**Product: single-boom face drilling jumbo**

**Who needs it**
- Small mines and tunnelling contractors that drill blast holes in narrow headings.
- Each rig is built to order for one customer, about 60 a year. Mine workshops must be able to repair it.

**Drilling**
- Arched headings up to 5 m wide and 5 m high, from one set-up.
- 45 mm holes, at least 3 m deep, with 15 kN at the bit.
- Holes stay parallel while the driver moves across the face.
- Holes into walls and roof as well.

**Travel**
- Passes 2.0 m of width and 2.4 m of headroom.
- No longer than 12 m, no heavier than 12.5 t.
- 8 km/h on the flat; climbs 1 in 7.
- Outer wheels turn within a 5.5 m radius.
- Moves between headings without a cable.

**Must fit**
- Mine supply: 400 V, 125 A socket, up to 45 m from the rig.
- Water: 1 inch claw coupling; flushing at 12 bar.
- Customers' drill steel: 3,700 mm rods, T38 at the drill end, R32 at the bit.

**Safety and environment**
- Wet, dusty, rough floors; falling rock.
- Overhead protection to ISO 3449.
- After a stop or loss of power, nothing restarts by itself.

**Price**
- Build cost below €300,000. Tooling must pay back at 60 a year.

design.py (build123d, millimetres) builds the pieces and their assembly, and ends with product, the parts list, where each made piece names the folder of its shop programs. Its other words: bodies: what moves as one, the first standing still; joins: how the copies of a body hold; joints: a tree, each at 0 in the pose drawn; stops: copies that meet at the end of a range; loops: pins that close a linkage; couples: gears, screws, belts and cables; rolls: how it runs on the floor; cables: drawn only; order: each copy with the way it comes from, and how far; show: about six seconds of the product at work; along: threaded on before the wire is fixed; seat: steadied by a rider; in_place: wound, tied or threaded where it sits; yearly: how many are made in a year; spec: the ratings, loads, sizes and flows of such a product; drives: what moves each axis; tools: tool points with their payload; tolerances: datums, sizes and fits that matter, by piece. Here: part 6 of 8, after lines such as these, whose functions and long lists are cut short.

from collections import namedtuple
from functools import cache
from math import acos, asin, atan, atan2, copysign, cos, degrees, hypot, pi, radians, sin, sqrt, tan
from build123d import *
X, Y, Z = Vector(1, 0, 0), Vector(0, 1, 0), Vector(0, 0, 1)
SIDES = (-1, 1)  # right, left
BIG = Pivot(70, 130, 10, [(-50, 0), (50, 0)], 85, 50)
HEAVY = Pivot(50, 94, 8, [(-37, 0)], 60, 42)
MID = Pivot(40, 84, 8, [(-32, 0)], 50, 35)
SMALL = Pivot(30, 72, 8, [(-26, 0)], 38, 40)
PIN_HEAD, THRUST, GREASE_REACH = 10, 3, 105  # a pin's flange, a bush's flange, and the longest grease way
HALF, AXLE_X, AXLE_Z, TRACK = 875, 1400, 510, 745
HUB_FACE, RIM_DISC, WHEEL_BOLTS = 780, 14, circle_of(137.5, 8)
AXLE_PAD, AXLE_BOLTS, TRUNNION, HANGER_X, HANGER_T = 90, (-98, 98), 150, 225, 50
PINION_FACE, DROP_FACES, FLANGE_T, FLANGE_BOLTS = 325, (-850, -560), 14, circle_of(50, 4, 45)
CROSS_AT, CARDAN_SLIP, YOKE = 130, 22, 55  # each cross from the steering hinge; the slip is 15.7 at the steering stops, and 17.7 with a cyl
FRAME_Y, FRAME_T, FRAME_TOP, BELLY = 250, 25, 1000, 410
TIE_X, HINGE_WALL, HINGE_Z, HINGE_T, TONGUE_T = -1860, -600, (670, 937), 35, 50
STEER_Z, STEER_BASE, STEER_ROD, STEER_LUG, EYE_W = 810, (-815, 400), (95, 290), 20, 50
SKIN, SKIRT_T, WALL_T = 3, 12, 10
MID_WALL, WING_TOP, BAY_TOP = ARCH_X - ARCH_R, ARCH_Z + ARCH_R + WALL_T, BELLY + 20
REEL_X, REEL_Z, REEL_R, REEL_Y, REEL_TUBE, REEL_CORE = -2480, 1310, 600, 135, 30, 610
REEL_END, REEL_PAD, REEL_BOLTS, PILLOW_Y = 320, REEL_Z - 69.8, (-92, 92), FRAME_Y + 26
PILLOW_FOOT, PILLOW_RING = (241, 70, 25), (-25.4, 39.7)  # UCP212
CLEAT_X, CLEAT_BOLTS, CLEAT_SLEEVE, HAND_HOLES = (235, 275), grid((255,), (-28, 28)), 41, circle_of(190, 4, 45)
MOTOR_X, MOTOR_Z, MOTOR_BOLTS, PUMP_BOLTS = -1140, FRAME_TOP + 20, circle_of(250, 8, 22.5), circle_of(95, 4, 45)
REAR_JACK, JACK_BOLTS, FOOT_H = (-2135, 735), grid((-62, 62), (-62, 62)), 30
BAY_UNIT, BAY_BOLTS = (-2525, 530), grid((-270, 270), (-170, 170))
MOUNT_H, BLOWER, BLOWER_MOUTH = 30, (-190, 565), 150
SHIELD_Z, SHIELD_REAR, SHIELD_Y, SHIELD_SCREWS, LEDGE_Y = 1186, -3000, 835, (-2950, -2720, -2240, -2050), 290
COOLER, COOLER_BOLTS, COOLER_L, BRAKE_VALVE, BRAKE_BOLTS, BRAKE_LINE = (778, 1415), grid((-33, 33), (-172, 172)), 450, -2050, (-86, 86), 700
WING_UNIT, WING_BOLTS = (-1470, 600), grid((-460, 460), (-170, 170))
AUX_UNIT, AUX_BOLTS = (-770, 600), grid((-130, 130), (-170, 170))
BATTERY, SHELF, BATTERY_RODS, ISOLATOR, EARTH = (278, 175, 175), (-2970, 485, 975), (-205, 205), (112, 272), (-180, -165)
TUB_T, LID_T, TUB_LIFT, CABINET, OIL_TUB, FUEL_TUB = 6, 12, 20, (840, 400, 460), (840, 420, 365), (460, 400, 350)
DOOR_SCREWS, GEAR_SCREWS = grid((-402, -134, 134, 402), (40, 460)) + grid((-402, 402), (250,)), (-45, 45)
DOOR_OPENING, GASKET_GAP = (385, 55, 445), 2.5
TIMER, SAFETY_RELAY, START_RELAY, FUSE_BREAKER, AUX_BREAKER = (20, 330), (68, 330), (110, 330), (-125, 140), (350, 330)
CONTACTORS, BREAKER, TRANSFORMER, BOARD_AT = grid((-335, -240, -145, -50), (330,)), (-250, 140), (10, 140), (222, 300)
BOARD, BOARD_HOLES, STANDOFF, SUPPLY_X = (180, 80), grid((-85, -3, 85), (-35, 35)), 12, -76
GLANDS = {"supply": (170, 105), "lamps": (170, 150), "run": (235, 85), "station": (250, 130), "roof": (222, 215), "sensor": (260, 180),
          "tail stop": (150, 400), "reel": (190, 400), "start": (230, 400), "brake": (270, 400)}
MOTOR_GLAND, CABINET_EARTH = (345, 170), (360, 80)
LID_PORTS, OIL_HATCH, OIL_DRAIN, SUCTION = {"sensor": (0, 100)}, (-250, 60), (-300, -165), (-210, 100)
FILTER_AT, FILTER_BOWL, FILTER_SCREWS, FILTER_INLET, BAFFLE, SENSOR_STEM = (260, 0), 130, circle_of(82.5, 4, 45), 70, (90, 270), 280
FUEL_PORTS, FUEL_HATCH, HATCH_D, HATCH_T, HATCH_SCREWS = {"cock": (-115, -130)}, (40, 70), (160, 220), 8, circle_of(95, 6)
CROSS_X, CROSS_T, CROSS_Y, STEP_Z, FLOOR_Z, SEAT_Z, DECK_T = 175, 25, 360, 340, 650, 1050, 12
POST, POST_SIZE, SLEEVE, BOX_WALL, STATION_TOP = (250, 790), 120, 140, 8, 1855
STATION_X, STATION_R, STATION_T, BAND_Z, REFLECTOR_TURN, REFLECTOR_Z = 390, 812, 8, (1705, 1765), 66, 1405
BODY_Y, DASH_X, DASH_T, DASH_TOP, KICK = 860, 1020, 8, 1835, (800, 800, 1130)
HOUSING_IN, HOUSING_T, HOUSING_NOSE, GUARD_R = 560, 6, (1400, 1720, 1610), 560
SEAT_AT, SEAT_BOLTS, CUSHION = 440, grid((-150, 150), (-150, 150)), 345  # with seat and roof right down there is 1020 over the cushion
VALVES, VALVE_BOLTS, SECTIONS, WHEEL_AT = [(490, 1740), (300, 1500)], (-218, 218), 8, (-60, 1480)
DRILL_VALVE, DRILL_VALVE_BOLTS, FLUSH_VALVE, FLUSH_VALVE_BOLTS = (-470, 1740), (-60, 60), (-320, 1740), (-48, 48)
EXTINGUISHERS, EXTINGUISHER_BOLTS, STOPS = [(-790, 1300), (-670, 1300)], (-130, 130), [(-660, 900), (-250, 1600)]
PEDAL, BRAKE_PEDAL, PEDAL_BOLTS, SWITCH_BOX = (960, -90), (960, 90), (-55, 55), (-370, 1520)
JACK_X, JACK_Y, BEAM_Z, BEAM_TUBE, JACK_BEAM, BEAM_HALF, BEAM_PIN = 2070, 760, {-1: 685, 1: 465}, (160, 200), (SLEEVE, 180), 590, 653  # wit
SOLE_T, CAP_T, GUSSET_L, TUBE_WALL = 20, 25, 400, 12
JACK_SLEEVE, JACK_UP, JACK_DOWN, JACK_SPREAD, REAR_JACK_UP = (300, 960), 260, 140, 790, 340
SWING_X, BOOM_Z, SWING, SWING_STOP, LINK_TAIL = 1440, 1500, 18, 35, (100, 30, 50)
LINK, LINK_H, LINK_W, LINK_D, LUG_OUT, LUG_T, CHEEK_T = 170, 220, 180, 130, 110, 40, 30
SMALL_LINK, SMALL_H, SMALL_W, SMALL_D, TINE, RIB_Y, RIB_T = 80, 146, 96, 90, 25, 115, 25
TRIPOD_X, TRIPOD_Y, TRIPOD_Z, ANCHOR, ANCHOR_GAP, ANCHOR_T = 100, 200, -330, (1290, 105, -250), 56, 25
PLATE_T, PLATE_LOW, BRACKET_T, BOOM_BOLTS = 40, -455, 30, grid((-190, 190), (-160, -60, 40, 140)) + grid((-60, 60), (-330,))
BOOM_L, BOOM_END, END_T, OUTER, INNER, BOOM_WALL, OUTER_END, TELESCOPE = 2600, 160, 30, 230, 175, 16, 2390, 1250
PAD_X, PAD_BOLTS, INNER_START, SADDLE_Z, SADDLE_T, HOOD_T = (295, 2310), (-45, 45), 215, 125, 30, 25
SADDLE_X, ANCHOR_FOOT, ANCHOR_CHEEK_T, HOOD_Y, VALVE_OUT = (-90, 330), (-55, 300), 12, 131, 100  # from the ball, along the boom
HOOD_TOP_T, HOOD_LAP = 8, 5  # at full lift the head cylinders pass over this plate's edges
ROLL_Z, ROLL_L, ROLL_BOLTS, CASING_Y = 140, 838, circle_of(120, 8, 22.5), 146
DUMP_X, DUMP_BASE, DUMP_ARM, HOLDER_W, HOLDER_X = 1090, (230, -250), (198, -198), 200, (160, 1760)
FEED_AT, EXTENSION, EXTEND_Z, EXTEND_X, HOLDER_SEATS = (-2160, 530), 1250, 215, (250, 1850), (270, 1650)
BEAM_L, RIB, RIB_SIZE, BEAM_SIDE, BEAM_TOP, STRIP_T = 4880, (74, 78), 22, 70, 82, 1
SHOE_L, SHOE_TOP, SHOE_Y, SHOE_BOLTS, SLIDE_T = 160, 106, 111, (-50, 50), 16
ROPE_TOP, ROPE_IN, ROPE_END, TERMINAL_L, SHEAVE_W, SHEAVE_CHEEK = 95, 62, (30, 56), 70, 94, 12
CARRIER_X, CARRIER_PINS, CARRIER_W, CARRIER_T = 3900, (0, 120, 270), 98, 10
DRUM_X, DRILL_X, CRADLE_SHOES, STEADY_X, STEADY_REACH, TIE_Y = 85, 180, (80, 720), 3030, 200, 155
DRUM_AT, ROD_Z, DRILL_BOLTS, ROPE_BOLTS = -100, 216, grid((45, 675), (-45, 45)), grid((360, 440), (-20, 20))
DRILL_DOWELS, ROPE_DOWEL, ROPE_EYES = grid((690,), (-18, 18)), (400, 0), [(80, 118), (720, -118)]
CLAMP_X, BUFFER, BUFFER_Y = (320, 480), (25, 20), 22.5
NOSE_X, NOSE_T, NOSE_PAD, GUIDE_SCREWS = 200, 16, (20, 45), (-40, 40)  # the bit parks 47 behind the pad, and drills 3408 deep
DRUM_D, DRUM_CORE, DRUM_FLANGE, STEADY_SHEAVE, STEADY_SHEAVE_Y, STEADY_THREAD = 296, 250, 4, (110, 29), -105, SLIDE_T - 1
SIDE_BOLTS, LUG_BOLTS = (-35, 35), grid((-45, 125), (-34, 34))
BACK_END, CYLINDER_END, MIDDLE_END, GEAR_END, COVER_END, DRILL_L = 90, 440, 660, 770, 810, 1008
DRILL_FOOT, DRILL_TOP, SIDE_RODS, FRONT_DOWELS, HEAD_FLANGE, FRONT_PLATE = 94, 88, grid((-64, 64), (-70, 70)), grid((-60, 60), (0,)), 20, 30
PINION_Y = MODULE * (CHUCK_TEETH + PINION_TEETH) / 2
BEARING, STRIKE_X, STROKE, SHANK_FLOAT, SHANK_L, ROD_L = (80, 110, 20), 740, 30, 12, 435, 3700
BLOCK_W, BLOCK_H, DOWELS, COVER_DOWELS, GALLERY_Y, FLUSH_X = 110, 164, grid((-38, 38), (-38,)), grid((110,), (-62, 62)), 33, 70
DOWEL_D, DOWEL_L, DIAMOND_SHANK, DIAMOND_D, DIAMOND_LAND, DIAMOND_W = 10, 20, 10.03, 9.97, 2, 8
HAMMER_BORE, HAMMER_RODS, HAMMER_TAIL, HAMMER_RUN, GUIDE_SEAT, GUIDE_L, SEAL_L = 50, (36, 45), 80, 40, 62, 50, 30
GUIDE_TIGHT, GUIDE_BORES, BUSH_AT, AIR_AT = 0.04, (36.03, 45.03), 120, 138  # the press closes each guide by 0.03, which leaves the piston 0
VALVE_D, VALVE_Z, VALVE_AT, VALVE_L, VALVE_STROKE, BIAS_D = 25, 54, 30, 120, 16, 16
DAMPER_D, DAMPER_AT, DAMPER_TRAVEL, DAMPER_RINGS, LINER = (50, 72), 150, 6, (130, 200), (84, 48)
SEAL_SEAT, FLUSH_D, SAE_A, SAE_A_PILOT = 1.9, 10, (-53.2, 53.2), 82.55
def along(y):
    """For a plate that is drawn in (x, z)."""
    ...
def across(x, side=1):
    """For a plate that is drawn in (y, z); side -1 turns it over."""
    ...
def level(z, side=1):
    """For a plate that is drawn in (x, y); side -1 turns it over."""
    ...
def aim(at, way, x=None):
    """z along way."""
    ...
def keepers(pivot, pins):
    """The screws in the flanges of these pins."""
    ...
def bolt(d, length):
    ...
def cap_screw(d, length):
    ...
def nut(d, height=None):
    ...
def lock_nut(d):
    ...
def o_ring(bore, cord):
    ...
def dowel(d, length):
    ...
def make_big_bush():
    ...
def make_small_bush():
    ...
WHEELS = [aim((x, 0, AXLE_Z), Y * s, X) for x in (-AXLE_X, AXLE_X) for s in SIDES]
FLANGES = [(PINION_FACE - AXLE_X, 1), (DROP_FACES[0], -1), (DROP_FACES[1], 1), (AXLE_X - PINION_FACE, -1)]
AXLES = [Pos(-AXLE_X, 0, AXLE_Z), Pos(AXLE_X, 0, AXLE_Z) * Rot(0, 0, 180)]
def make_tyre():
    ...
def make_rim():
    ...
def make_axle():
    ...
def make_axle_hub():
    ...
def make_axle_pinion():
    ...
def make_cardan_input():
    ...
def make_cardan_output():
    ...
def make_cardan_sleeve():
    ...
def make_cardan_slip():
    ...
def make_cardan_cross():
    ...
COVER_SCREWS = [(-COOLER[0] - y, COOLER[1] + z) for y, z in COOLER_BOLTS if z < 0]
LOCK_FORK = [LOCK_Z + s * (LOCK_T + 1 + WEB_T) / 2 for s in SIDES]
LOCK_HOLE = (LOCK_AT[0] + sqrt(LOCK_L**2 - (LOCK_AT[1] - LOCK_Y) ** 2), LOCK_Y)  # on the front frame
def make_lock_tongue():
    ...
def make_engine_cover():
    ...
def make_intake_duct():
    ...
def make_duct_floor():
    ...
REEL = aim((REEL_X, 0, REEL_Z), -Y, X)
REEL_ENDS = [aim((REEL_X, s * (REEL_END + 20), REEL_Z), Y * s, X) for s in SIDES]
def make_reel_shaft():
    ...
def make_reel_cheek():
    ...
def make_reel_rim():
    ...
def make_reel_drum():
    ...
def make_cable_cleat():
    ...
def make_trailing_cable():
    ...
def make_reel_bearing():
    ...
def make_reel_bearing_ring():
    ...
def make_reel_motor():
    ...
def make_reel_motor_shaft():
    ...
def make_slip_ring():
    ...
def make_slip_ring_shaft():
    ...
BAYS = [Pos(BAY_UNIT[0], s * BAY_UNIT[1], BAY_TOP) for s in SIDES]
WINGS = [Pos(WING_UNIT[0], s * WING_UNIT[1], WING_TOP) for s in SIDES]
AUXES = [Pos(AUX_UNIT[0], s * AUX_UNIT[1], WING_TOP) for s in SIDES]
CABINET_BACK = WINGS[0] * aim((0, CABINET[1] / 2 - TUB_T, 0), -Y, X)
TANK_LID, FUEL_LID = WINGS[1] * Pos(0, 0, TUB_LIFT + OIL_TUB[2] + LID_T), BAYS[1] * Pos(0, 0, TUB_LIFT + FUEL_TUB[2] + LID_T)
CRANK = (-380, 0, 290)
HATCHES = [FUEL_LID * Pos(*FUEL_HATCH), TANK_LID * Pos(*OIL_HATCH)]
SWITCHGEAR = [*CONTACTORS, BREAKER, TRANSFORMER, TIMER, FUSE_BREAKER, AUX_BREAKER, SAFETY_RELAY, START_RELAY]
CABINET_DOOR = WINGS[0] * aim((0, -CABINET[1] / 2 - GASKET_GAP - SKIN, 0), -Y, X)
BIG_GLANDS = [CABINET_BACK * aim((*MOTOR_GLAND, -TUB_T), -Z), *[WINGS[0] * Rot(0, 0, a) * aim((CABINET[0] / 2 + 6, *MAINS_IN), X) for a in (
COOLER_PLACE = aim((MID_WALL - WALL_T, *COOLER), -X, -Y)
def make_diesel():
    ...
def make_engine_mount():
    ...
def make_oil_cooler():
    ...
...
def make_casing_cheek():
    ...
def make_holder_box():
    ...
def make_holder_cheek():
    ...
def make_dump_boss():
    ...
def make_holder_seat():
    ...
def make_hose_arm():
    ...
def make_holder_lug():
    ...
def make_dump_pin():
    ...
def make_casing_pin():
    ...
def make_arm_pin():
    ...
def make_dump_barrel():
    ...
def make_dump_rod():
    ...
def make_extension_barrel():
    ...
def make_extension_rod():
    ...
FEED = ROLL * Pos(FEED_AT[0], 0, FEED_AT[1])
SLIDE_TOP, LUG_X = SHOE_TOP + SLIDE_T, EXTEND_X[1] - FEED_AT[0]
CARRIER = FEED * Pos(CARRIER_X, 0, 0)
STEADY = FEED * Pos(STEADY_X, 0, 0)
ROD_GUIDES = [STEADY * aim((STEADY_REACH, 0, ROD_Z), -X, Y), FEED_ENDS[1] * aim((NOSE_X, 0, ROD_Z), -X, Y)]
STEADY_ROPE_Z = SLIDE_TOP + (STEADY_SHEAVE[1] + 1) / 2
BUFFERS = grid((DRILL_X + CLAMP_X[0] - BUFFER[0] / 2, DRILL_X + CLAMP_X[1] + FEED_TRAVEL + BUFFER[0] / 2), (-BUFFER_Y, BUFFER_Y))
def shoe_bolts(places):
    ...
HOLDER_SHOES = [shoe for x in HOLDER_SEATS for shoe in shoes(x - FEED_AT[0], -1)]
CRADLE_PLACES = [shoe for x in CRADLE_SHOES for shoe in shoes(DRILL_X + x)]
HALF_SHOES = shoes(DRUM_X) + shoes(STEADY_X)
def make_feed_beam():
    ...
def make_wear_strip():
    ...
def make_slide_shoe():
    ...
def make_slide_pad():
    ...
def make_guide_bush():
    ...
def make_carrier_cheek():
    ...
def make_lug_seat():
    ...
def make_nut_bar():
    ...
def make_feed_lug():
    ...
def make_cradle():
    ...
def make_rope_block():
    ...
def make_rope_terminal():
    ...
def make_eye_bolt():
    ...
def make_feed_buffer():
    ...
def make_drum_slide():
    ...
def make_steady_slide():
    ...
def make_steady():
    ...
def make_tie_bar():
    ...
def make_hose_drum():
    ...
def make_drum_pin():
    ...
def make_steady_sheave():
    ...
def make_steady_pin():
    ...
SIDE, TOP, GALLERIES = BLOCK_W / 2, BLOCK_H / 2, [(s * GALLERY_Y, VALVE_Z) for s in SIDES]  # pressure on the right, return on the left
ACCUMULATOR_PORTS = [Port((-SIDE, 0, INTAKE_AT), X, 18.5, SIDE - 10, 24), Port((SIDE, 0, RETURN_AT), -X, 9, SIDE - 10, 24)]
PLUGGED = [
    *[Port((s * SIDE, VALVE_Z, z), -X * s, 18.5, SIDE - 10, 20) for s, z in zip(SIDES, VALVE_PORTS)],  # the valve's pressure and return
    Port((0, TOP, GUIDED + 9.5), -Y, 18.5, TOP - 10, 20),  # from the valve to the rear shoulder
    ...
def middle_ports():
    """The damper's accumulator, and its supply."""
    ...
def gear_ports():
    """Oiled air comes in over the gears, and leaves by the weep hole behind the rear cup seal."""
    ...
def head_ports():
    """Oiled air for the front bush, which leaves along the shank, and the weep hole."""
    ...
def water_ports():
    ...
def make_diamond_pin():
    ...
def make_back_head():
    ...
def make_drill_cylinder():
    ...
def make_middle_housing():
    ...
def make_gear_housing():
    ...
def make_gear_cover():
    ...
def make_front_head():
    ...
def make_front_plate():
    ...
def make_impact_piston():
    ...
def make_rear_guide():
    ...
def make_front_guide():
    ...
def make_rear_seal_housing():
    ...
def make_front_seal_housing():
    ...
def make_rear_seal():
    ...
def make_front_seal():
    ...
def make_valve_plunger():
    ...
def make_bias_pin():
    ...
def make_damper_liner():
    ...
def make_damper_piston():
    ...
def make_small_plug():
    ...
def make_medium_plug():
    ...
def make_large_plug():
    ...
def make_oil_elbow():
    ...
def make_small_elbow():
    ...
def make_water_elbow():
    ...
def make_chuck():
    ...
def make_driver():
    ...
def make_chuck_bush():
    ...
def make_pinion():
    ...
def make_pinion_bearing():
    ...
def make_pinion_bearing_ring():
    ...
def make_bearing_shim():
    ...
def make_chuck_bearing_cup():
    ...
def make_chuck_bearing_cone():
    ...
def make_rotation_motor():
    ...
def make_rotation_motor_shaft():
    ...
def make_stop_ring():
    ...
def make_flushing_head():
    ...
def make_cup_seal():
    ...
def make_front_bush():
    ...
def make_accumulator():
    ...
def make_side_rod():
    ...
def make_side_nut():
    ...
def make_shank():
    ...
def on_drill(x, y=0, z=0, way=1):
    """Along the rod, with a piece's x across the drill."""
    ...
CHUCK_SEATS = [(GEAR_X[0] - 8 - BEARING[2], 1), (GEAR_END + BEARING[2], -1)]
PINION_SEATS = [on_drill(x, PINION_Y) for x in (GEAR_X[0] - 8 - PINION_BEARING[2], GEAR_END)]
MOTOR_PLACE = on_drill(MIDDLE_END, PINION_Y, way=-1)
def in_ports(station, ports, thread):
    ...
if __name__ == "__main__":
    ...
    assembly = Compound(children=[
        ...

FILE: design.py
        *[aim((x + s * FLANGE_T, y, AXLE_Z + z), X * s) * cap_screw(10, 25) for x, s in FLANGES[:2] for y, z in FLANGE_BOLTS],  # Cap screw M10x25
        *[base * make_steering_barrel() for base, _ in STEER_PLACES],  # Steering barrel
        *[end * make_steering_rod() for _, end in STEER_PLACES],  # Steering rod
        *[pin * make_steering_pin() for pin in STEER_PINS[:2]],  # Steering pin
        *[place * bolt(8, 25) for place in keepers(MID, STEER_PINS[:2])],  # Bolt M8x25
        # Front frame
        across(CROSS_X + CROSS_T / 2) * make_cross_plate(),  # Cross plate-1
        *[along(s * FRAME_Y) * make_front_side() for s in SIDES],  # Front side
        level(420) * make_front_belly_plate(),  # Front belly plate-1
        *[level(z - s) * make_hinge_tongue() for z, s in zip(HINGE_Z, SIDES)],  # Hinge tongue
        *[Pos(STEER_ROD[0], y * STEER_ROD[1], STEER_Z + s * (EYE_W + STEER_LUG) / 2) * Rot(0, 0, 180) * make_front_steering_lug() for y in SIDES for s in SIDES],  # Front steering lug
        *[Pos(AXLE_X, s * FRAME_Y, AXLE_SEAT - 20) * make_axle_seat() for s in SIDES],  # Axle seat
        Pos(0, 0, BOOM_Z) * across(BOOM_PLATE_X - BRACKET_T / 2) * make_boom_bracket(),  # Boom bracket-1
        across(BOOM_PLATE_X - BRACKET_T / 2) * make_neck_web(),  # Neck web-1
        *[Pos(*LOCK_HOLE, z) * make_lock_tongue() for z in LOCK_FORK],  # Lock tongue
        *[Pos(JACK_X, 0, BEAM_Z[s] - (BEAM_TUBE[1] + SOLE_T) / 2) * make_beam_sole() for s in SIDES],  # Beam sole
        *[aim((JACK_X, 0, BEAM_Z[s]), Y, X) * make_beam_tube() for s in SIDES],  # Beam tube
        *[aim((JACK_X, s * (BEAM_HALF + CAP_T / 2), (BEAM_Z[-1] + BEAM_Z[1]) / 2), Y * s, X) * make_beam_tube_end() for s in SIDES],  # Beam tube end
        Pos(0, 0, FLOOR_Z + DECK_T / 2) * Rot(0, 0, -90) * make_floor(),  # Floor-1
        *[along(s * FRAME_Y) * make_hinge_gusset() for s in SIDES],  # Hinge gusset
        *[level((STEP_Z + FLOOR_Z) / 2, s) * make_front_skirt() for s in SIDES],  # Front skirt
        *[Pos(POST[0] + 328, 0, 0) * Rot(0, 0, 90 - 90 * s) * make_step() for s in SIDES],  # Step
        *[Pos(x, y, FLOOR_TOP) * make_post_sleeve() for x, y in POSTS],  # Post sleeve
        *[across(CROSS_FACE + DECK_T / 2, s) * make_lower_wall() for s in SIDES],  # Lower wall
        level(SEAT_Z + DECK_T / 2) * make_seat_deck(),  # Seat deck-1
        Pos(STATION_X, 0, 0) * make_station_wall(),  # Station wall-1
        Pos(STATION_X, 0, 0) * make_station_band(),  # Station band-1
        make_dash(),  # Dash-1
        make_foot_well(),  # Foot well-1
        *[along(s * (HOUSING_IN + HOUSING_T / 2)) * make_housing_inner_side() for s in SIDES],  # Housing inner side
        *[Pos(AXLE_X, 0, AXLE_Z) * along(s * (HALF + HOUSING_IN) / 2) * make_mudguard() for s in SIDES],  # Mudguard
        *[Pos(0, s * (BODY_Y + HOUSING_IN) / 2, 0) * make_housing_cover() for s in SIDES],  # Housing cover
        *[along(s * (BODY_Y - HOUSING_T / 2)) * make_housing_side() for s in SIDES],  # Housing side
        *[Pos(AXLE_X, 0, AXLE_Z) * along(s * (HALF + 3)) * make_mudguard_lip() for s in SIDES],  # Mudguard lip
        *[place * make_big_bush() for place in HINGE_BUSHES],  # Big bush
        # Hinge, front drive line and wheels
        *[pin * make_hinge_pin() for pin in HINGE_PINS],  # Hinge pin
        *[place * bolt(10, 25) for place in keepers(BIG, HINGE_PINS)],  # Bolt M10x25
        *[pin * make_steering_pin() for pin in STEER_PINS[2:]],  # Steering pin
        *[place * bolt(8, 25) for place in keepers(MID, STEER_PINS[2:])],  # Bolt M8x25
        AXLES[1] * make_axle(),  # Axle-2
        AXLES[1] * make_axle_pinion(),  # Axle pinion-2
        *[place * make_axle_hub() for place in WHEELS[2:]],  # Axle hub
        *[aim((AXLE_X + x, s * FRAME_Y, AXLE_Z + AXLE_PAD - 30), -Z) * bolt(20, 65) for s in SIDES for x in AXLE_BOLTS],  # Bolt M20x65
        Pos(-CROSS_AT, 0, AXLE_Z) * Rot(0, 0, 180) * make_cardan_input(),  # Cardan input-1
        *[Pos(s * CROSS_AT, 0, AXLE_Z) * make_cardan_cross() for s in SIDES],  # Cardan cross
        Pos(-CROSS_AT, 0, AXLE_Z) * Rot(90, 0, 0) * make_cardan_sleeve(),  # Cardan sleeve-1
        Pos(CROSS_AT, 0, AXLE_Z) * Rot(0, 0, 180) * Rot(90, 0, 0) * make_cardan_slip(),  # Cardan slip-1
        Pos(CROSS_AT, 0, AXLE_Z) * make_cardan_output(),  # Cardan output-1
        *[aim((x + s * FLANGE_T, y, AXLE_Z + z), X * s) * cap_screw(10, 25) for x, s in FLANGES[2:] for y, z in FLANGE_BOLTS],  # Cap screw M10x25
        *[place * make_rim() for place in WHEELS],  # Rim
        *[place * make_tyre() for place in WHEELS],  # Tyre
        *[place * Pos(x, y, HUB_FACE + RIM_DISC) * bolt(20, 40) for place in WHEELS for x, y in WHEEL_BOLTS],  # Bolt M20x40
        # Jacks
        *[aim((REAR_JACK[0], s * REAR_JACK[1], REAR_JACK_TOP), -Z, X) * make_rear_jack_barrel() for s in SIDES],  # Rear jack barrel
        *[aim((REAR_JACK[0], s * REAR_JACK[1], FOOT_H), -Z, X) * make_rear_jack_rod() for s in SIDES],  # Rear jack rod
        *[Pos(REAR_JACK[0] + x, s * REAR_JACK[1] + y, BAY_TOP + 20) * bolt(12, 35) for s in SIDES for x, y in JACK_BOLTS],  # Bolt M12x35
        *[Pos(REAR_JACK[0], s * REAR_JACK[1], 0) * make_jack_foot() for s in SIDES],  # Jack foot
        *[base * make_beam_barrel() for base, _ in BEAM_RAMS],  # Beam barrel
        *[end * make_beam_rod() for _, end in BEAM_RAMS],  # Beam rod
        *[JACKS[s] * Pos(0, 0, JACK_SLEEVE[0]) * make_jack_sleeve() for s in SIDES],  # Jack sleeve
        *[JACKS[s] * Pos(0, 0, JACK_SLEEVE[1] + CAP_T / 2) * make_jack_cap() for s in SIDES],  # Jack cap
        *[aim((JACK_X, 0, BEAM_Z[s]), Y * s, X) * make_jack_beam() for s in SIDES],  # Jack beam
        *[JACKS[s] * aim((0, 0, JACK_SLEEVE[1]), -Z) * make_front_jack_barrel() for s in SIDES],  # Front jack barrel
        *[JACKS[s] * aim((0, 0, FOOT_H + DECK_T), -Z) * make_front_jack_rod() for s in SIDES],  # Front jack rod
        *[JACKS[s] * Pos(0, 0, FOOT_H + DECK_T) * make_jack_leg() for s in SIDES],  # Jack leg
        *[JACKS[s] * Pos(0, 0, FOOT_H + DECK_T / 2) * make_leg_sole() for s in SIDES],  # Leg sole
        *[JACKS[s] * make_jack_foot() for s in SIDES],  # Jack foot
        *[pin * make_beam_pin() for pin in BEAM_PINS],  # Beam pin
        *[place * bolt(8, 20) for place in keepers(SMALL, BEAM_PINS)],  # Bolt M8x20

        # Power units
        BAYS[0] * make_diesel(),  # Diesel-1
        BAYS[0] * aim(CRANK, -X, Y) * make_travel_pump(),  # Travel pump-1
        *[BAYS[0] * aim(CRANK, -X, Y) * Pos(x, y, 20) * bolt(12, 40) for x, y in PUMP_BOLTS],  # Bolt M12x40
        *[BAYS[0] * Pos(x, y) * make_engine_mount() for x, y in BAY_BOLTS],  # Engine mount
        *[BAYS[0] * Pos(x, y, MOUNT_H + 20) * bolt(10, 35) for x, y in BAY_BOLTS],  # Bolt M10x35
        make_engine_cover(),  # Engine cover-1
        make_intake_duct(),  # Intake duct-1
        make_duct_floor(),  # Duct floor-1
        *[Pos(x, -LEDGE_Y, SHIELD_Z + SKIN) * bolt(8, 12) for x in SHIELD_SCREWS],  # Bolt M8x12
        *[aim((MID_WALL - WALL_T - SKIN, y, z), -X) * bolt(8, 12) for y, z in COVER_SCREWS],  # Bolt M8x12
        COOLER_PLACE * make_oil_cooler(),  # Oil cooler-1
        *[COOLER_PLACE * Pos(x, y, 12) * cap_screw(8, 25) for x, y in COOLER_BOLTS],  # Cap screw M8x25
        Pos(BRAKE_VALVE, 0, BAY_TOP) * make_brake_valve(),  # Brake valve-1
        *[Pos(BRAKE_VALVE + x, 0, BAY_TOP + 12) * cap_screw(8, 25) for x in BRAKE_BOLTS],  # Cap screw M8x25
        BAYS[1] * make_fuel_tank(),  # Fuel tank-1
        *[BAYS[1] * Rot(0, 0, a) * Pos(FUEL_TUB[0] / 2, 0, 0) * make_fuel_tank_end() for a in (0, 180)],  # Fuel tank end
        FUEL_LID * Pos(0, 0, -LID_T / 2) * make_fuel_tank_lid(),  # Fuel tank lid-1
        FUEL_LID * Pos(*FUEL_PORTS["cock"]) * make_fuel_cock(),  # Fuel cock-1
        *[BAYS[1] * Pos(x, y, 6) * bolt(10, 20) for x, y in BAY_BOLTS],  # Bolt M10x20
        Pos(*SHELF) * Pos(*ISOLATOR) * make_isolator(),  # Isolator-1
        Pos(*SHELF) * Pos(*EARTH) * bolt(10, 16),  # Bolt M10x16-1
        *[Pos(*SHELF) * Pos(0, s * (BATTERY[1] / 2 + 0.2)) * make_battery() for s in SIDES],  # Battery
        Pos(*SHELF) * Pos(0, 0, BATTERY[2] + 5) * make_battery_clamp(),  # Battery clamp-1
        *[Pos(*SHELF) * Pos(0, y, BATTERY[2] + 10) * bolt(8, 200) for y in BATTERY_RODS],  # Bolt M8x200
        Pos(MOTOR_X, 0, MOTOR_Z) * make_main_motor(),  # Main motor-1
        aim((MOTOR_X, 0, MOTOR_Z - 30), -Z, X) * make_drilling_pumps(),  # Drilling pumps-1
        *[aim((MOTOR_X + x, y, MOTOR_Z - 50), -Z) * bolt(12, 40) for x, y in PUMP_BOLTS],  # Bolt M12x40
        *[Pos(MOTOR_X + x, y, MOTOR_Z + 22) * bolt(16, 40) for x, y in MOTOR_BOLTS],  # Bolt M16x40
        WINGS[1] * make_oil_tank(),  # Oil tank-1
        *[WINGS[1] * Rot(0, 0, a) * Pos(OIL_TUB[0] / 2, 0, 0) * make_tank_end() for a in (0, 180)],  # Tank end
        WINGS[1] * aim((SUCTION[0], -OIL_TUB[1] / 2, SUCTION[1]), -Y) * make_suction_spigot(),  # Suction spigot-1
        TANK_LID * Pos(0, 0, -LID_T / 2) * make_oil_tank_lid(),  # Oil tank lid-1
        WINGS[1] * across(BAFFLE[0]) * make_tank_baffle(),  # Tank baffle-1
        TANK_LID * Pos(*FILTER_AT) * make_return_filter(),  # Return filter-1
        *[TANK_LID * Pos(*FILTER_AT) * Pos(x, y, 14) * cap_screw(10, 25) for x, y in FILTER_SCREWS],  # Cap screw M10x25
        TANK_LID * Pos(*LID_PORTS["sensor"]) * make_oil_sensor(),  # Oil sensor-1
        *[place * aim((0, 0, TUB_LIFT), -Z) * make_drain_valve() for place in (BAYS[1], WINGS[1] * Pos(*OIL_DRAIN))],  # Drain valve
        *[hatch * Pos(0, 0, SKIN / 2) * make_hatch_gasket() for hatch in HATCHES],  # Hatch gasket
        *[hatch * Pos(0, 0, GASKET_GAP + HATCH_T / 2) * make_hatch_cover() for hatch in HATCHES],  # Hatch cover
        *[hatch * Pos(0, 0, GASKET_GAP + HATCH_T) * make_filler() for hatch in HATCHES],  # Filler
        *[hatch * Pos(x, y, GASKET_GAP + HATCH_T) * cap_screw(8, 20) for hatch in HATCHES for x, y in HATCH_SCREWS],  # Cap screw M8x20
        WINGS[0] * make_cabinet(),  # Cabinet-1
        *[WINGS[0] * Rot(0, 0, a) * Pos(CABINET[0] / 2, 0, 0) * make_cabinet_end() for a in (0, 180)],  # Cabinet end
        WINGS[0] * along(4 - CABINET[1] / 2) * make_door_frame(),  # Door frame-1
        *[CABINET_BACK * aim((*at, -TUB_T), -Z) * make_small_gland() for at in GLANDS.values()],  # Small gland
        *[place * make_large_gland() for place in BIG_GLANDS[:2]],  # Large gland
        BIG_GLANDS[2] * make_twin_gland(),  # Twin gland-1
        *[place * Pos(0, 0, -2 * TUB_T) * make_gland_nut() for place in BIG_GLANDS],  # Gland nut
        *[CABINET_BACK * Pos(*at) * make_contactor() for at in CONTACTORS],  # Contactor
        CABINET_BACK * Pos(*BREAKER) * make_main_breaker(),  # Main breaker-1
        CABINET_BACK * Pos(*TRANSFORMER) * make_transformer(),  # Transformer-1
        CABINET_BACK * Pos(*TIMER) * make_starter_timer(),  # Starter timer-1
        CABINET_BACK * Pos(*SAFETY_RELAY) * make_safety_relay(),  # Safety relay-1
        CABINET_BACK * Pos(*START_RELAY) * make_start_relay(),  # Start relay-1
        CABINET_BACK * Pos(*FUSE_BREAKER) * make_transformer_breaker(),  # Transformer breaker-1
        CABINET_BACK * Pos(*AUX_BREAKER) * make_auxiliary_breaker(),  # Auxiliary breaker-1
        *[CABINET_BACK * Pos(x, z + v, 10) * cap_screw(6, 16) for x, z in SWITCHGEAR for v in GEAR_SCREWS],  # Cap screw M6x16
        CABINET_BACK * Pos(*CABINET_EARTH) * make_earth_stud(),  # Earth stud-1
        *[CABINET_BACK * Pos(*BOARD_AT) * Pos(*at) * make_board_pillar() for at in BOARD_HOLES],  # Board pillar
        CABINET_BACK * Pos(*BOARD_AT, STANDOFF) * make_relay_board(),  # Relay board-1
        *[CABINET_BACK * Pos(*BOARD_AT, STANDOFF + 1.6) * Pos(*at) * cap_screw(3, 8) for at in BOARD_HOLES],  # Cap screw M3x8
        WINGS[0] * along(-(CABINET[1] + SKIN) / 2) * make_door_gasket(),  # Door gasket-1
        CABINET_DOOR * Pos(0, 0, -SKIN / 2) * make_cabinet_door(),  # Cabinet door-1
        CABINET_DOOR * Pos(*BREAKER) * make_breaker_handle(),  # Breaker handle-1
        CABINET_DOOR * aim((*BREAKER, -SKIN), -Z) * nut(16, 8),  # Thin nut M16-1
        *[CABINET_DOOR * Pos(x, z) * cap_screw(8, 16) for x, z in DOOR_SCREWS],  # Cap screw M8x16
        *[wing * Pos(x, y, 6) * bolt(10, 16) for wing in WINGS for x, y in WING_BOLTS],  # Bolt M10x16
        AUXES[0] * make_water_booster(),  # Water booster-1
        AUXES[1] * make_compressor(),  # Compressor-1
        *[aux * Pos(x, y, 12) * bolt(10, 25) for aux in AUXES for x, y in AUX_BOLTS],  # Bolt M10x25
        # Cable reel
        REEL * make_reel_shaft(),  # Reel shaft-1
        REEL * Pos(0, 0, -REEL_Y) * make_reel_cheek(),  # Reel cheek-1
        REEL * make_reel_drum(),  # Reel drum-1
        REEL * Pos(0, 0, REEL_Y) * make_reel_cheek(),  # Reel cheek-2
        *[REEL * Pos(0, 0, s * REEL_Y) * make_reel_rim() for s in SIDES],  # Reel rim
        REEL * make_trailing_cable(),  # Trailing cable-1
        REEL * make_cable_cleat(),  # Cable cleat-1
        *[REEL * aim((x, y, -REEL_Y - 4), -Z) * cap_screw(8, 25) for x, y in CLEAT_BOLTS],  # Cap screw M8x25
        *[Pos(REEL_X, 0, REEL_Z) * along(s * PILLOW_Y) * make_reel_bearing() for s in SIDES],  # Reel bearing
        *[aim((REEL_X, s * PILLOW_Y, REEL_Z), Y * s, X) * make_reel_bearing_ring() for s in SIDES],  # Reel bearing ring
        *[Pos(REEL_X + x, s * PILLOW_Y, REEL_PAD + PILLOW_FOOT[2]) * bolt(16, 50) for s in SIDES for x in REEL_BOLTS],  # Bolt M16x50
        REEL_ENDS[1] * make_reel_motor(),  # Reel motor-1
        REEL_ENDS[1] * make_reel_motor_shaft(),  # Reel motor shaft-1
        REEL_ENDS[0] * make_slip_ring(),  # Slip ring-1
        REEL_ENDS[0] * make_slip_ring_shaft(),  # Slip ring shaft-1
        *[end * Pos(x, 0, 14) * cap_screw(12, 30) for end in REEL_ENDS for x in SAE_A],  # Cap screw M12x30
        # Station
        level(FLOOR_TOP + 3) * make_floor_mat(),  # Floor mat-1
        Pos(SEAT_AT, 0, FLOOR_TOP) * make_seat_base(),  # Seat base-1
        Pos(SEAT_AT, 0, FLOOR_TOP) * make_seat(),  # Seat-1
        *[Pos(SEAT_AT + x, y, FLOOR_TOP + 8) * bolt(10, 20) for x, y in SEAT_BOLTS],  # Bolt M10x20
        *[DASH * Pos(-y, z) * make_valve_bank() for y, z in VALVES],  # Valve bank
        *[DASH * Pos(u - y, z, 14) * bolt(8, 25) for y, z in VALVES for u in VALVE_BOLTS],  # Bolt M8x25
        DASH * Pos(-DRILL_VALVE[0], DRILL_VALVE[1]) * make_drilling_valve(),  # Drilling valve-1
        *[DASH * Pos(-DRILL_VALVE[0], DRILL_VALVE[1] + v, 14) * bolt(8, 25) for v in DRILL_VALVE_BOLTS],  # Bolt M8x25
        DASH * Pos(-FLUSH_VALVE[0], FLUSH_VALVE[1]) * make_flushing_valve(),  # Flushing valve-1
        *[DASH * Pos(-FLUSH_VALVE[0], FLUSH_VALVE[1] + v, 8) * cap_screw(8, 16) for v in FLUSH_VALVE_BOLTS],  # Cap screw M8x16
        DASH * Pos(-WHEEL_AT[0], WHEEL_AT[1]) * make_steering_unit(),  # Steering unit-1
        *[DASH * Pos(u - WHEEL_AT[0], WHEEL_AT[1], 12) * bolt(8, 20) for u in (-70, 70)],  # Bolt M8x20
        aim((*PEDAL, FLOOR_TOP), Z, Y) * make_pedal(),  # Pedal-1
        *[Pos(PEDAL[0], PEDAL[1] + u, FLOOR_TOP + 12) * bolt(8, 20) for u in PEDAL_BOLTS],  # Bolt M8x20
        DASH * Pos(-SWITCH_BOX[0], SWITCH_BOX[1]) * make_switch_box(),  # Switch box-1
        *[DASH * Pos(-y, z) * make_extinguisher() for y, z in EXTINGUISHERS],  # Extinguisher
        *[DASH * Pos(-y, z + v, 8) * bolt(8, 16) for y, z in EXTINGUISHERS for v in EXTINGUISHER_BOLTS],  # Bolt M8x16
        *[place * make_stop_button() for place in (aim((CROSS_FACE, *STOPS[0]), -X), DASH * Pos(-STOPS[1][0], STOPS[1][1]))],  # Stop button
        # Boom
        FOOT * across(-LUG_OUT - PLATE_T / 2) * make_boom_plate(),  # Boom plate-1
        *[place * make_main_lug() for place in main_lugs(FOOT)],  # Main lug
        *[FOOT * along(s * (RIB_Y + RIB_T / 2)) * make_plate_rib() for s in SIDES],  # Plate rib
        *[FOOT * level(0, -s) * make_swing_stop() for s in SIDES],  # Swing stop
        *[FOOT * Pos(0, 0, TRIPOD_Z) * along(s * TRIPOD_Y) * make_lug_web() for s in SIDES],  # Lug web
        *[place * make_small_lug() for place in small_lugs(FOOT)],  # Small lug
        *[leg.link * make_cylinder_link() for leg in REAR_LEGS],  # Cylinder link
        *[place * make_small_bush() for leg in REAR_LEGS for place in link_bushes(leg.link, SMALL_LINK, SMALL_H, SMALL_W, HEAVY.long)],  # Small bush
        *[leg.link_pin * make_link_pin() for leg in REAR_LEGS],  # Link pin
        *[place * bolt(8, 25) for place in keepers(HEAVY, [leg.link_pin for leg in REAR_LEGS])],  # Bolt M8x25
        *[aim((SWING_X - LUG_OUT, y, BOOM_Z + z), X) * bolt(20, 70) for y, z in BOOM_BOLTS],  # Bolt M20x70
        LINKS[0] * make_cross_link(),  # Cross link-1
        *[place * make_big_bush() for place in link_bushes(LINKS[0], LINK, LINK_H, LINK_W, BIG.long)],  # Big bush
        UPRIGHT_PINS[0] * make_upright_pin(),  # Upright pin-1
        *[place * bolt(10, 35) for place in keepers(BIG, UPRIGHT_PINS[:1])],  # Bolt M10x35
        BOOM * make_outer_tube(),  # Outer tube-1
        BOOM * across(BOOM_END + END_T / 2) * make_boom_end(),  # Boom end-1
        *[BOOM * along(s * (LINK_W + 1 + CHEEK_T) / 2) * Rot(0, 0, 180) * make_boom_cheek() for s in SIDES],  # Boom cheek
        BOOM * Pos(ANCHOR[0] + sum(SADDLE_X) / 2, 0, -(OUTER / 2 + SADDLE_Z) / 2) * make_boom_doubler(),  # Boom doubler-1
        BOOM * Pos(PAD_X[1], 0, -OUTER / 2 - 5) * make_mouth_plate(),  # Mouth plate-1
        BOOM * Pos(ANCHOR[0], 0, -SADDLE_Z - SADDLE_T / 2) * make_saddle(),  # Saddle-1
        *[BOOM * Pos(ANCHOR[0], 0, 0) * along(s * (OUTER + ANCHOR_CHEEK_T) / 2) * make_anchor_cheek() for s in SIDES],  # Anchor cheek
        *[place * make_anchor_lug() for place in anchor_lugs(BOOM)],  # Anchor lug
        *[place * make_hose_guide() for place in BOOM_GUIDES],  # Hose guide
        BOOM * aim((BOOM_END + END_T, 0, 0), X) * make_telescope_barrel(),  # Telescope barrel-1
        NOSE * aim((BOOM_END + END_T, 0, 0), -X) * make_telescope_rod(),  # Telescope rod-1
        BOOM * aim((BOOM_END, 0, 0), -X) * lock_nut(24),  # Lock nut M24-1
        BOOM * make_inner_tube(),  # Inner tube-1
        NOSE * across(BOOM_END + END_T / 2) * make_boom_end(),  # Boom end-2
        *[NOSE * along(s * (LINK_W + 1 + CHEEK_T) / 2) * Rot(0, 0, 180) * make_boom_cheek() for s in SIDES],  # Boom cheek
        *[NOSE * along(s * (HOOD_Y + HOOD_T / 2)) * make_boom_hood() for s in SIDES],  # Boom hood
        NOSE * level(-SADDLE_Z - HOOD_TOP_T / 2) * make_boom_hood_top(),  # Boom hood top-1
        NOSE * Pos(ANCHOR[0], 0, -SADDLE_Z - SADDLE_T / 2) * make_saddle(),  # Saddle-2
        *[place * make_anchor_lug() for place in anchor_lugs(NOSE)],  # Anchor lug
        *[face * Pos(PAD_X[0], 0, INNER / 2) * make_wear_pad() for face in FACES],  # Wear pad
        *[face * aim((PAD_X[0] + u, 0, INNER / 2 - BOOM_WALL), -Z) * bolt(8, 25) for face in FACES for u in PAD_BOLTS],  # Bolt M8x25
        NOSE * aim((BOOM_END, 0, 0), -X) * lock_nut(24),  # Lock nut M24-2
        *[face * Pos(PAD_X[1], 0, OUTER / 2 - BOOM_WALL - PAD_T) * make_wear_pad() for face in FACES],  # Wear pad
        *[FACES[k] * Pos(PAD_X[1] + u, 0, OUTER / 2) * bolt(8, 25) for k in (0, 1, 3) for u in PAD_BOLTS],  # Bolt M8x25
        *[FACES[2] * Pos(PAD_X[1] + u, 0, OUTER / 2 + 10) * bolt(8, 35) for u in PAD_BOLTS],  # Bolt M8x35
        LEVEL_PINS[0] * make_level_pin(),  # Level pin-1
        *[place * bolt(10, 35) for place in keepers(BIG, LEVEL_PINS[:1])],  # Bolt M10x35
        LINKS[1] * make_cross_link(),  # Cross link-2
        *[place * make_big_bush() for place in link_bushes(LINKS[1], LINK, LINK_H, LINK_W, BIG.long)],  # Big bush
        LEVEL_PINS[1] * make_level_pin(),  # Level pin-2
        *[place * bolt(10, 35) for place in keepers(BIG, LEVEL_PINS[1:])],  # Bolt M10x35
        CROWN * across(-LUG_OUT - PLATE_T / 2) * make_head_plate(),  # Head plate-1
        *[place * make_main_lug() for place in main_lugs(CROWN)],  # Main lug
        *[place * make_hose_guide() for place in HEAD_GUIDES],  # Hose guide
        *[CROWN * along(s * (RIB_Y + RIB_T / 2)) * make_plate_rib() for s in SIDES],  # Plate rib
        *[CROWN * level(0, -s) * make_swing_stop() for s in SIDES],  # Swing stop
        *[CROWN * Pos(0, 0, TRIPOD_Z) * along(s * TRIPOD_Y) * make_lug_web() for s in SIDES],  # Lug web
        *[place * make_small_lug() for place in small_lugs(CROWN)],  # Small lug
        *[leg.link * make_cylinder_link() for leg in FRONT_LEGS],  # Cylinder link
        *[place * make_small_bush() for leg in FRONT_LEGS for place in link_bushes(leg.link, SMALL_LINK, SMALL_H, SMALL_W, HEAVY.long)],  # Small bush
        *[leg.link_pin * make_link_pin() for leg in FRONT_LEGS],  # Link pin
        *[place * bolt(8, 25) for place in keepers(HEAVY, [leg.link_pin for leg in FRONT_LEGS])],  # Bolt M8x25
        UPRIGHT_PINS[1] * make_upright_pin(),  # Upright pin-2
        *[place * bolt(10, 35) for place in keepers(BIG, UPRIGHT_PINS[1:])],  # Bolt M10x35
        *[leg.barrel * make_tripod_barrel() for leg in REAR_LEGS],  # Tripod barrel
        *[leg.rod * make_tripod_rod() for leg in REAR_LEGS],  # Tripod rod
        *[leg.ball * make_tripod_ball() for leg in REAR_LEGS],  # Tripod ball
        *[leg.barrel * make_head_barrel() for leg in FRONT_LEGS],  # Head barrel
        *[leg.rod * make_head_rod() for leg in FRONT_LEGS],  # Head rod
        *[leg.ball * make_head_ball() for leg in FRONT_LEGS],  # Head ball
        *[leg.fork_pin * make_fork_pin() for leg in LEGS],  # Fork pin
        *[place * bolt(8, 25) for place in keepers(HEAVY, [leg.fork_pin for leg in LEGS])],  # Bolt M8x25
        *[leg.ball_pin * make_ball_pin() for leg in LEGS],  # Ball pin
        *[place * bolt(8, 25) for place in keepers(HEAVY, [leg.ball_pin for leg in LEGS])],  # Bolt M8x25
        # Roll unit and feed holder
        ROLL * make_roll_housing(),  # Roll housing-1
        ROLL * make_roll_shaft(),  # Roll shaft-1
        *[ROLL * aim((25, y, z), X) * bolt(16, 55) for y, z in ROLL_BOLTS],  # Bolt M16x55
        ROLL * across(ROLL_L + END_T / 2) * make_casing_plate(),  # Casing plate-1
        *[ROLL * along(s * (CASING_Y + 10)) * make_casing_cheek() for s in SIDES],  # Casing cheek
        *[ROLL * aim((CASING_FACE, y, z), X) * bolt(16, 60) for y, z in ROLL_BOLTS],  # Bolt M16x60
        ROLL * Pos(0, 0, HOLDER_TOP - 60) * make_holder_box(),  # Holder box-1
        *[ROLL * along(s * (HOLDER_W / 2 + 10)) * make_holder_cheek() for s in SIDES],  # Holder cheek
        ROLL * aim((DUMP_X, 0.5 + THRUST - CASING_Y, 0), Y) * make_dump_boss(),  # Dump boss-1
        *[ROLL * Pos(x, 0, HOLDER_TOP + SLIDE_T / 2) * make_holder_seat() for x in HOLDER_SEATS],  # Holder seat
        ROLL * across(HOLDER_X[1] + 6) * make_hose_arm(),  # Hose arm-1
        *[ROLL * aim((EXTEND_X[0], s * (EYE_W / 2 + 10), EXTEND_Z), Y, -Z) * make_holder_lug() for s in SIDES],  # Holder lug
        *[ROLL * aim((DUMP_X, s * (CASING_Y - 0.5 - BIG.long), 0), Y * s) * make_big_bush() for s in SIDES],  # Big bush
        EXTEND_PLACES[0] * make_extension_barrel(),  # Extension barrel-1
        EXTEND_PLACES[1] * make_extension_rod(),  # Extension rod-1
        EXTEND_PINS[0] * make_steering_pin(),  # Steering pin-5
        *[place * bolt(8, 25) for place in keepers(MID, EXTEND_PINS[:1])],  # Bolt M8x25
        *[place * make_slide_shoe() for place in HOLDER_SHOES],  # Slide shoe
        *[place * make_slide_pad() for place in HOLDER_SHOES],  # Slide pad
        *[place * cap_screw(10, 70) for place in shoe_bolts(HOLDER_SHOES)],  # Cap screw M10x70
        DUMP_PIN * make_dump_pin(),  # Dump pin-1
        *[place * bolt(10, 25) for place in keepers(BIG, [DUMP_PIN])],  # Bolt M10x25
        DUMP_PLACES[0] * make_dump_barrel(),  # Dump barrel-1
        DUMP_PLACES[1] * make_dump_rod(),  # Dump rod-1
        DUMP_RAM_PINS[0] * make_casing_pin(),  # Casing pin-1
        DUMP_RAM_PINS[1] * make_arm_pin(),  # Arm pin-1
        *[place * bolt(8, 25) for place in keepers(MID, DUMP_RAM_PINS)],  # Bolt M8x25
        # Feed
        FEED * make_feed_beam(),  # Feed beam-1
        *[FEED * Pos(x * BEAM_L / 8, y * RIB[0], z * RIB[1]) * Rot(0, 0, 90 - 90 * y) * make_wear_strip() for x in (1, 3, 5, 7) for y in SIDES for z in SIDES],  # Wear strip
        FEED * Pos(LUG_X, 0, -BEAM_TOP - SLIDE_T / 2) * make_lug_seat(),  # Lug seat-1
        *[ROLL * aim((EXTEND_X[1], s * (EYE_W / 2 + 10), EXTEND_Z), -Y, -Z) * make_feed_lug() for s in SIDES],  # Feed lug
        *[FEED * Pos(LUG_X, y, 7 - BEAM_TOP) * make_nut_bar() for _, y in LUG_BOLTS[:2]],  # Nut bar
        *[FEED * aim((LUG_X + x, y, -BEAM_TOP - SLIDE_T), -Z) * cap_screw(10, 35) for x, y in LUG_BOLTS],  # Cap screw M10x35
        EXTEND_PINS[1] * make_steering_pin(),  # Steering pin-6
        *[place * bolt(8, 25) for place in keepers(MID, EXTEND_PINS[1:])],  # Bolt M8x25
        *[FEED * Pos(x, y, BEAM_TOP) * make_feed_buffer() for x, y in BUFFERS[:2]],  # Feed buffer
        # Rock drill
        on_drill(MIDDLE_END) * make_gear_housing(),  # Gear housing-1
        on_drill(0) * make_chuck(),  # Chuck-1
        *[on_drill(x, way=s) * make_chuck_bearing_cup() for x, s in CHUCK_SEATS],  # Chuck bearing cup
        *[on_drill(x, way=s) * make_chuck_bearing_cone() for x, s in CHUCK_SEATS],  # Chuck bearing cone
        on_drill(STRIKE_X) * make_driver(),  # Driver-1
        on_drill(STRIKE_X - 49.8) * make_chuck_bush(),  # Chuck bush-1
        MOTOR_PLACE * Rot(0, 0, 90) * make_rotation_motor(),  # Rotation motor-1
        MOTOR_PLACE * make_rotation_motor_shaft(),  # Rotation motor shaft-1
        *[MOTOR_PLACE * Pos(0, v, 14) * cap_screw(12, 30) for v in SAE_A],  # Cap screw M12x30
        on_drill(0, PINION_Y) * make_pinion(),  # Pinion-1
        *[place * make_pinion_bearing() for place in PINION_SEATS],  # Pinion bearing
        *[place * make_pinion_bearing_ring() for place in PINION_SEATS],  # Pinion bearing ring
        on_drill(GEAR_END + BEARING[2] + 0.05) * make_bearing_shim(),  # Bearing shim-1
        on_drill(GEAR_END - DOWEL_L / 2, *COVER_DOWELS[0]) * dowel(DOWEL_D, DOWEL_L),  # Dowel 10x20-1
        on_drill(GEAR_END - DOWEL_L / 2, *COVER_DOWELS[1]) * Rot(0, 0, 90) * make_diamond_pin(),  # Diamond pin-1
        on_drill(GEAR_END) * make_gear_cover(),  # Gear cover-1
        on_drill(MIDDLE_END + DOWEL_L / 2, *DOWELS[0], -1) * dowel(DOWEL_D, DOWEL_L),  # Dowel 10x20-2
        on_drill(MIDDLE_END + DOWEL_L / 2, *DOWELS[1], -1) * make_diamond_pin(),  # Diamond pin-2
        on_drill(CYLINDER_END) * make_middle_housing(),  # Middle housing-1
        on_drill(MIDDLE_END - LINER[1]) * make_damper_liner(),  # Damper liner-1
        on_drill(CYLINDER_END) * make_damper_piston(),  # Damper piston-1
        on_drill(CYLINDER_END + DAMPER_RINGS[0]) * o_ring(45, 3),  # O-ring 45x3-1
        on_drill(CYLINDER_END + DAMPER_RINGS[1]) * o_ring(67, 3),  # O-ring 67x3-1
        *[place * make_accumulator() for place in in_ports(CYLINDER_END, middle_ports(), 24)],  # Accumulator
        *[place * make_small_elbow() for place in in_ports(CYLINDER_END, middle_ports(), 10)],  # Small elbow
        on_drill(CYLINDER_END + DOWEL_L / 2, *DOWELS[0], -1) * dowel(DOWEL_D, DOWEL_L),  # Dowel 10x20-3
        on_drill(CYLINDER_END + DOWEL_L / 2, *DOWELS[1], -1) * make_diamond_pin(),  # Diamond pin-3
        on_drill(BACK_END) * make_drill_cylinder(),  # Drill cylinder-1
        on_drill(0) * make_impact_piston(),  # Impact piston-1
        on_drill(BACK_END + SEAL_L) * make_rear_guide(),  # Rear guide-1
        on_drill(CYLINDER_END - SEAL_L, way=-1) * make_front_guide(),  # Front guide-1
        on_drill(BACK_END) * make_rear_seal_housing(),  # Rear seal housing-1
        on_drill(BACK_END + SEAL_L, way=-1) * make_rear_seal(),  # Rear seal-1
        on_drill(CYLINDER_END, way=-1) * make_front_seal_housing(),  # Front seal housing-1

        on_drill(CYLINDER_END - SEAL_L) * make_front_seal(),  # Front seal-1
        on_drill(BACK_END + VALVE_AT, 0, VALVE_Z) * make_valve_plunger(),  # Valve plunger-1
        on_drill(BACK_END, 0, VALVE_Z) * make_bias_pin(),  # Bias pin-1
        *[place * make_accumulator() for place in in_ports(BACK_END, ACCUMULATOR_PORTS, 24)],  # Accumulator
        *[place * make_large_plug() for place in in_ports(BACK_END, PLUGGED, 20)],  # Large plug
        *[place * make_medium_plug() for place in in_ports(BACK_END, PLUGGED, 16)],  # Medium plug
        *[place * make_small_plug() for place in in_ports(BACK_END, PLUGGED, 10)],  # Small plug
        on_drill(BACK_END - DOWEL_L / 2, *DOWELS[0]) * dowel(DOWEL_D, DOWEL_L),  # Dowel 10x20-4
        on_drill(BACK_END - DOWEL_L / 2, *DOWELS[1]) * make_diamond_pin(),  # Diamond pin-4
        on_drill(0) * make_back_head(),  # Back head-1
        *[on_drill(BACK_END - SEAL_SEAT / 2, y, VALVE_Z) * o_ring(26, 2.5) for y in (-GALLERY_Y, 0, GALLERY_Y)],  # O-ring 26x2.5
        *[on_drill(0, y, z, -1) * Rot(0, 0, 45) * make_oil_elbow() for y, z in GALLERIES],  # Oil elbow
        *[on_drill(-25, y, z) * make_side_rod() for y, z in SIDE_RODS],  # Side rod
        *[on_drill(x, y, z, s) * make_side_nut() for x, s in ((0, -1), (COVER_END, 1), (COVER_END + HEAD_FLANGE + FRONT_PLATE, 1)) for y, z in SIDE_RODS],  # Side nut
        *[place * make_small_elbow() for place in in_ports(MIDDLE_END, gear_ports(), 10)],  # Small elbow
        on_drill(STRIKE_X) * make_shank(),  # Shank-1
        on_drill(COVER_END) * make_front_head(),  # Front head-1
        on_drill(COVER_END + BUSH_AT) * make_front_bush(),  # Front bush-1
        on_drill(COVER_END + 20) * make_flushing_head(),  # Flushing head-1
        *[on_drill(COVER_END + x) * make_cup_seal() for x in (20, 108)],  # Cup seal
        *[place * make_water_elbow() for place in in_ports(COVER_END + 20, water_ports(), 16)],  # Water elbow
        on_drill(COVER_END) * make_stop_ring(),  # Stop ring-1
        *[place * make_small_elbow() for place in in_ports(COVER_END, head_ports(), 10)],  # Small elbow
        on_drill(COVER_END + HEAD_FLANGE + FRONT_PLATE / 2) * make_front_plate(),  # Front plate-1
        on_drill(COVER_END - DOWEL_L / 2, *FRONT_DOWELS[0]) * dowel(DOWEL_D, DOWEL_L),  # Dowel 10x20-5
        on_drill(COVER_END - DOWEL_L / 2, *FRONT_DOWELS[1]) * make_diamond_pin(),  # Diamond pin-5
        FEED * Pos(DRILL_X, 0, SHOE_TOP + SLIDE_T / 2) * make_cradle(),  # Cradle-1
        FEED * Pos(DRILL_X, 0, ROPE_TOP) * make_rope_block(),  # Rope block-1
        *[FEED * Pos(DRILL_X + x, y, SHOE_TOP) * dowel(16, 32) for x, y in DRILL_DOWELS],  # Dowel 16x32
        FEED * Pos(DRILL_X + ROPE_DOWEL[0], ROPE_DOWEL[1], SLIDE_TOP - 32) * dowel(16, 32),  # Dowel 16x32-3
        *[FEED * Pos(DRILL_X + x, y, SLIDE_TOP) * make_eye_bolt() for x, y in ROPE_EYES],  # Eye bolt
        *[FEED * Pos(DRILL_X + x, y, SLIDE_TOP) * cap_screw(10, 35) for x, y in ROPE_BOLTS],  # Cap screw M10x35
        *[FEED * aim((DRILL_X + x, 0, ROPE_TOP), X * s) * make_rope_terminal() for x, s in zip(CLAMP_X, SIDES)],  # Rope terminal
        *[FEED * aim((DRILL_X + x, y, SHOE_TOP), -Z) * cap_screw(12, 30) for x, y in DRILL_BOLTS],  # Cap screw M12x30
        *[place * make_slide_shoe() for place in CRADLE_PLACES],  # Slide shoe
        *[place * make_slide_pad() for place in CRADLE_PLACES],  # Slide pad
        *[place * cap_screw(10, 70) for place in shoe_bolts(CRADLE_PLACES)],  # Cap screw M10x70
        # Steady, hose drum, feed cylinder and beam ends
        STEADY * Pos(0, 0, SHOE_TOP + SLIDE_T / 2) * make_steady_slide(),  # Steady slide-1
        STEADY * across(STEADY_REACH + NOSE_T / 2) * make_steady(),  # Steady-1
        ROD_GUIDES[0] * make_guide_bush(),  # Guide bush-1
        *[ROD_GUIDES[0] * Pos(u, 0, 20) * cap_screw(6, 30) for u in GUIDE_SCREWS],  # Cap screw M6x30
        *[place * make_slide_shoe() for place in HALF_SHOES[2:]],  # Slide shoe
        *[place * make_slide_pad() for place in HALF_SHOES[2:]],  # Slide pad
        *[place * cap_screw(10, 70) for place in shoe_bolts(HALF_SHOES[2:])],  # Cap screw M10x70
        STEADY * Pos(0, STEADY_SHEAVE_Y, STEADY_ROPE_Z) * make_steady_sheave(),  # Steady sheave-1
        STEADY * Pos(0, STEADY_SHEAVE_Y, SLIDE_TOP) * make_steady_pin(),  # Steady pin-1
        *[FEED * Pos(x, y, BEAM_TOP) * make_feed_buffer() for x, y in BUFFERS[2:]],  # Feed buffer
        FEED * Pos(DRUM_X, 0, SHOE_TOP + SLIDE_T / 2) * make_drum_slide(),  # Drum slide-1
        *[place * make_slide_shoe() for place in HALF_SHOES[:2]],  # Slide shoe
        *[place * make_slide_pad() for place in HALF_SHOES[:2]],  # Slide pad
        *[place * cap_screw(10, 70) for place in shoe_bolts(HALF_SHOES[:2])],  # Cap screw M10x70
        FEED * Pos(DRUM_X + DRUM_AT, 0, SLIDE_TOP + 0.5) * make_hose_drum(),  # Hose drum-1
        FEED * Pos(DRUM_X + DRUM_AT, 0, SLIDE_TOP) * make_drum_pin(),  # Drum pin-1
        FEED * Pos(0, TIE_Y, SHOE_TOP - 6) * make_tie_bar(),  # Tie bar-1
        *[FEED * aim((x + u, TIE_Y, SHOE_TOP - 12), -Z) * cap_screw(10, 25) for x in (DRUM_X, STEADY_X) for u in SHOE_BOLTS],  # Cap screw M10x25
        CARRIER * along(-(CARRIER_W + 1 + CARRIER_T) / 2) * make_carrier_cheek(),  # Carrier cheek-1
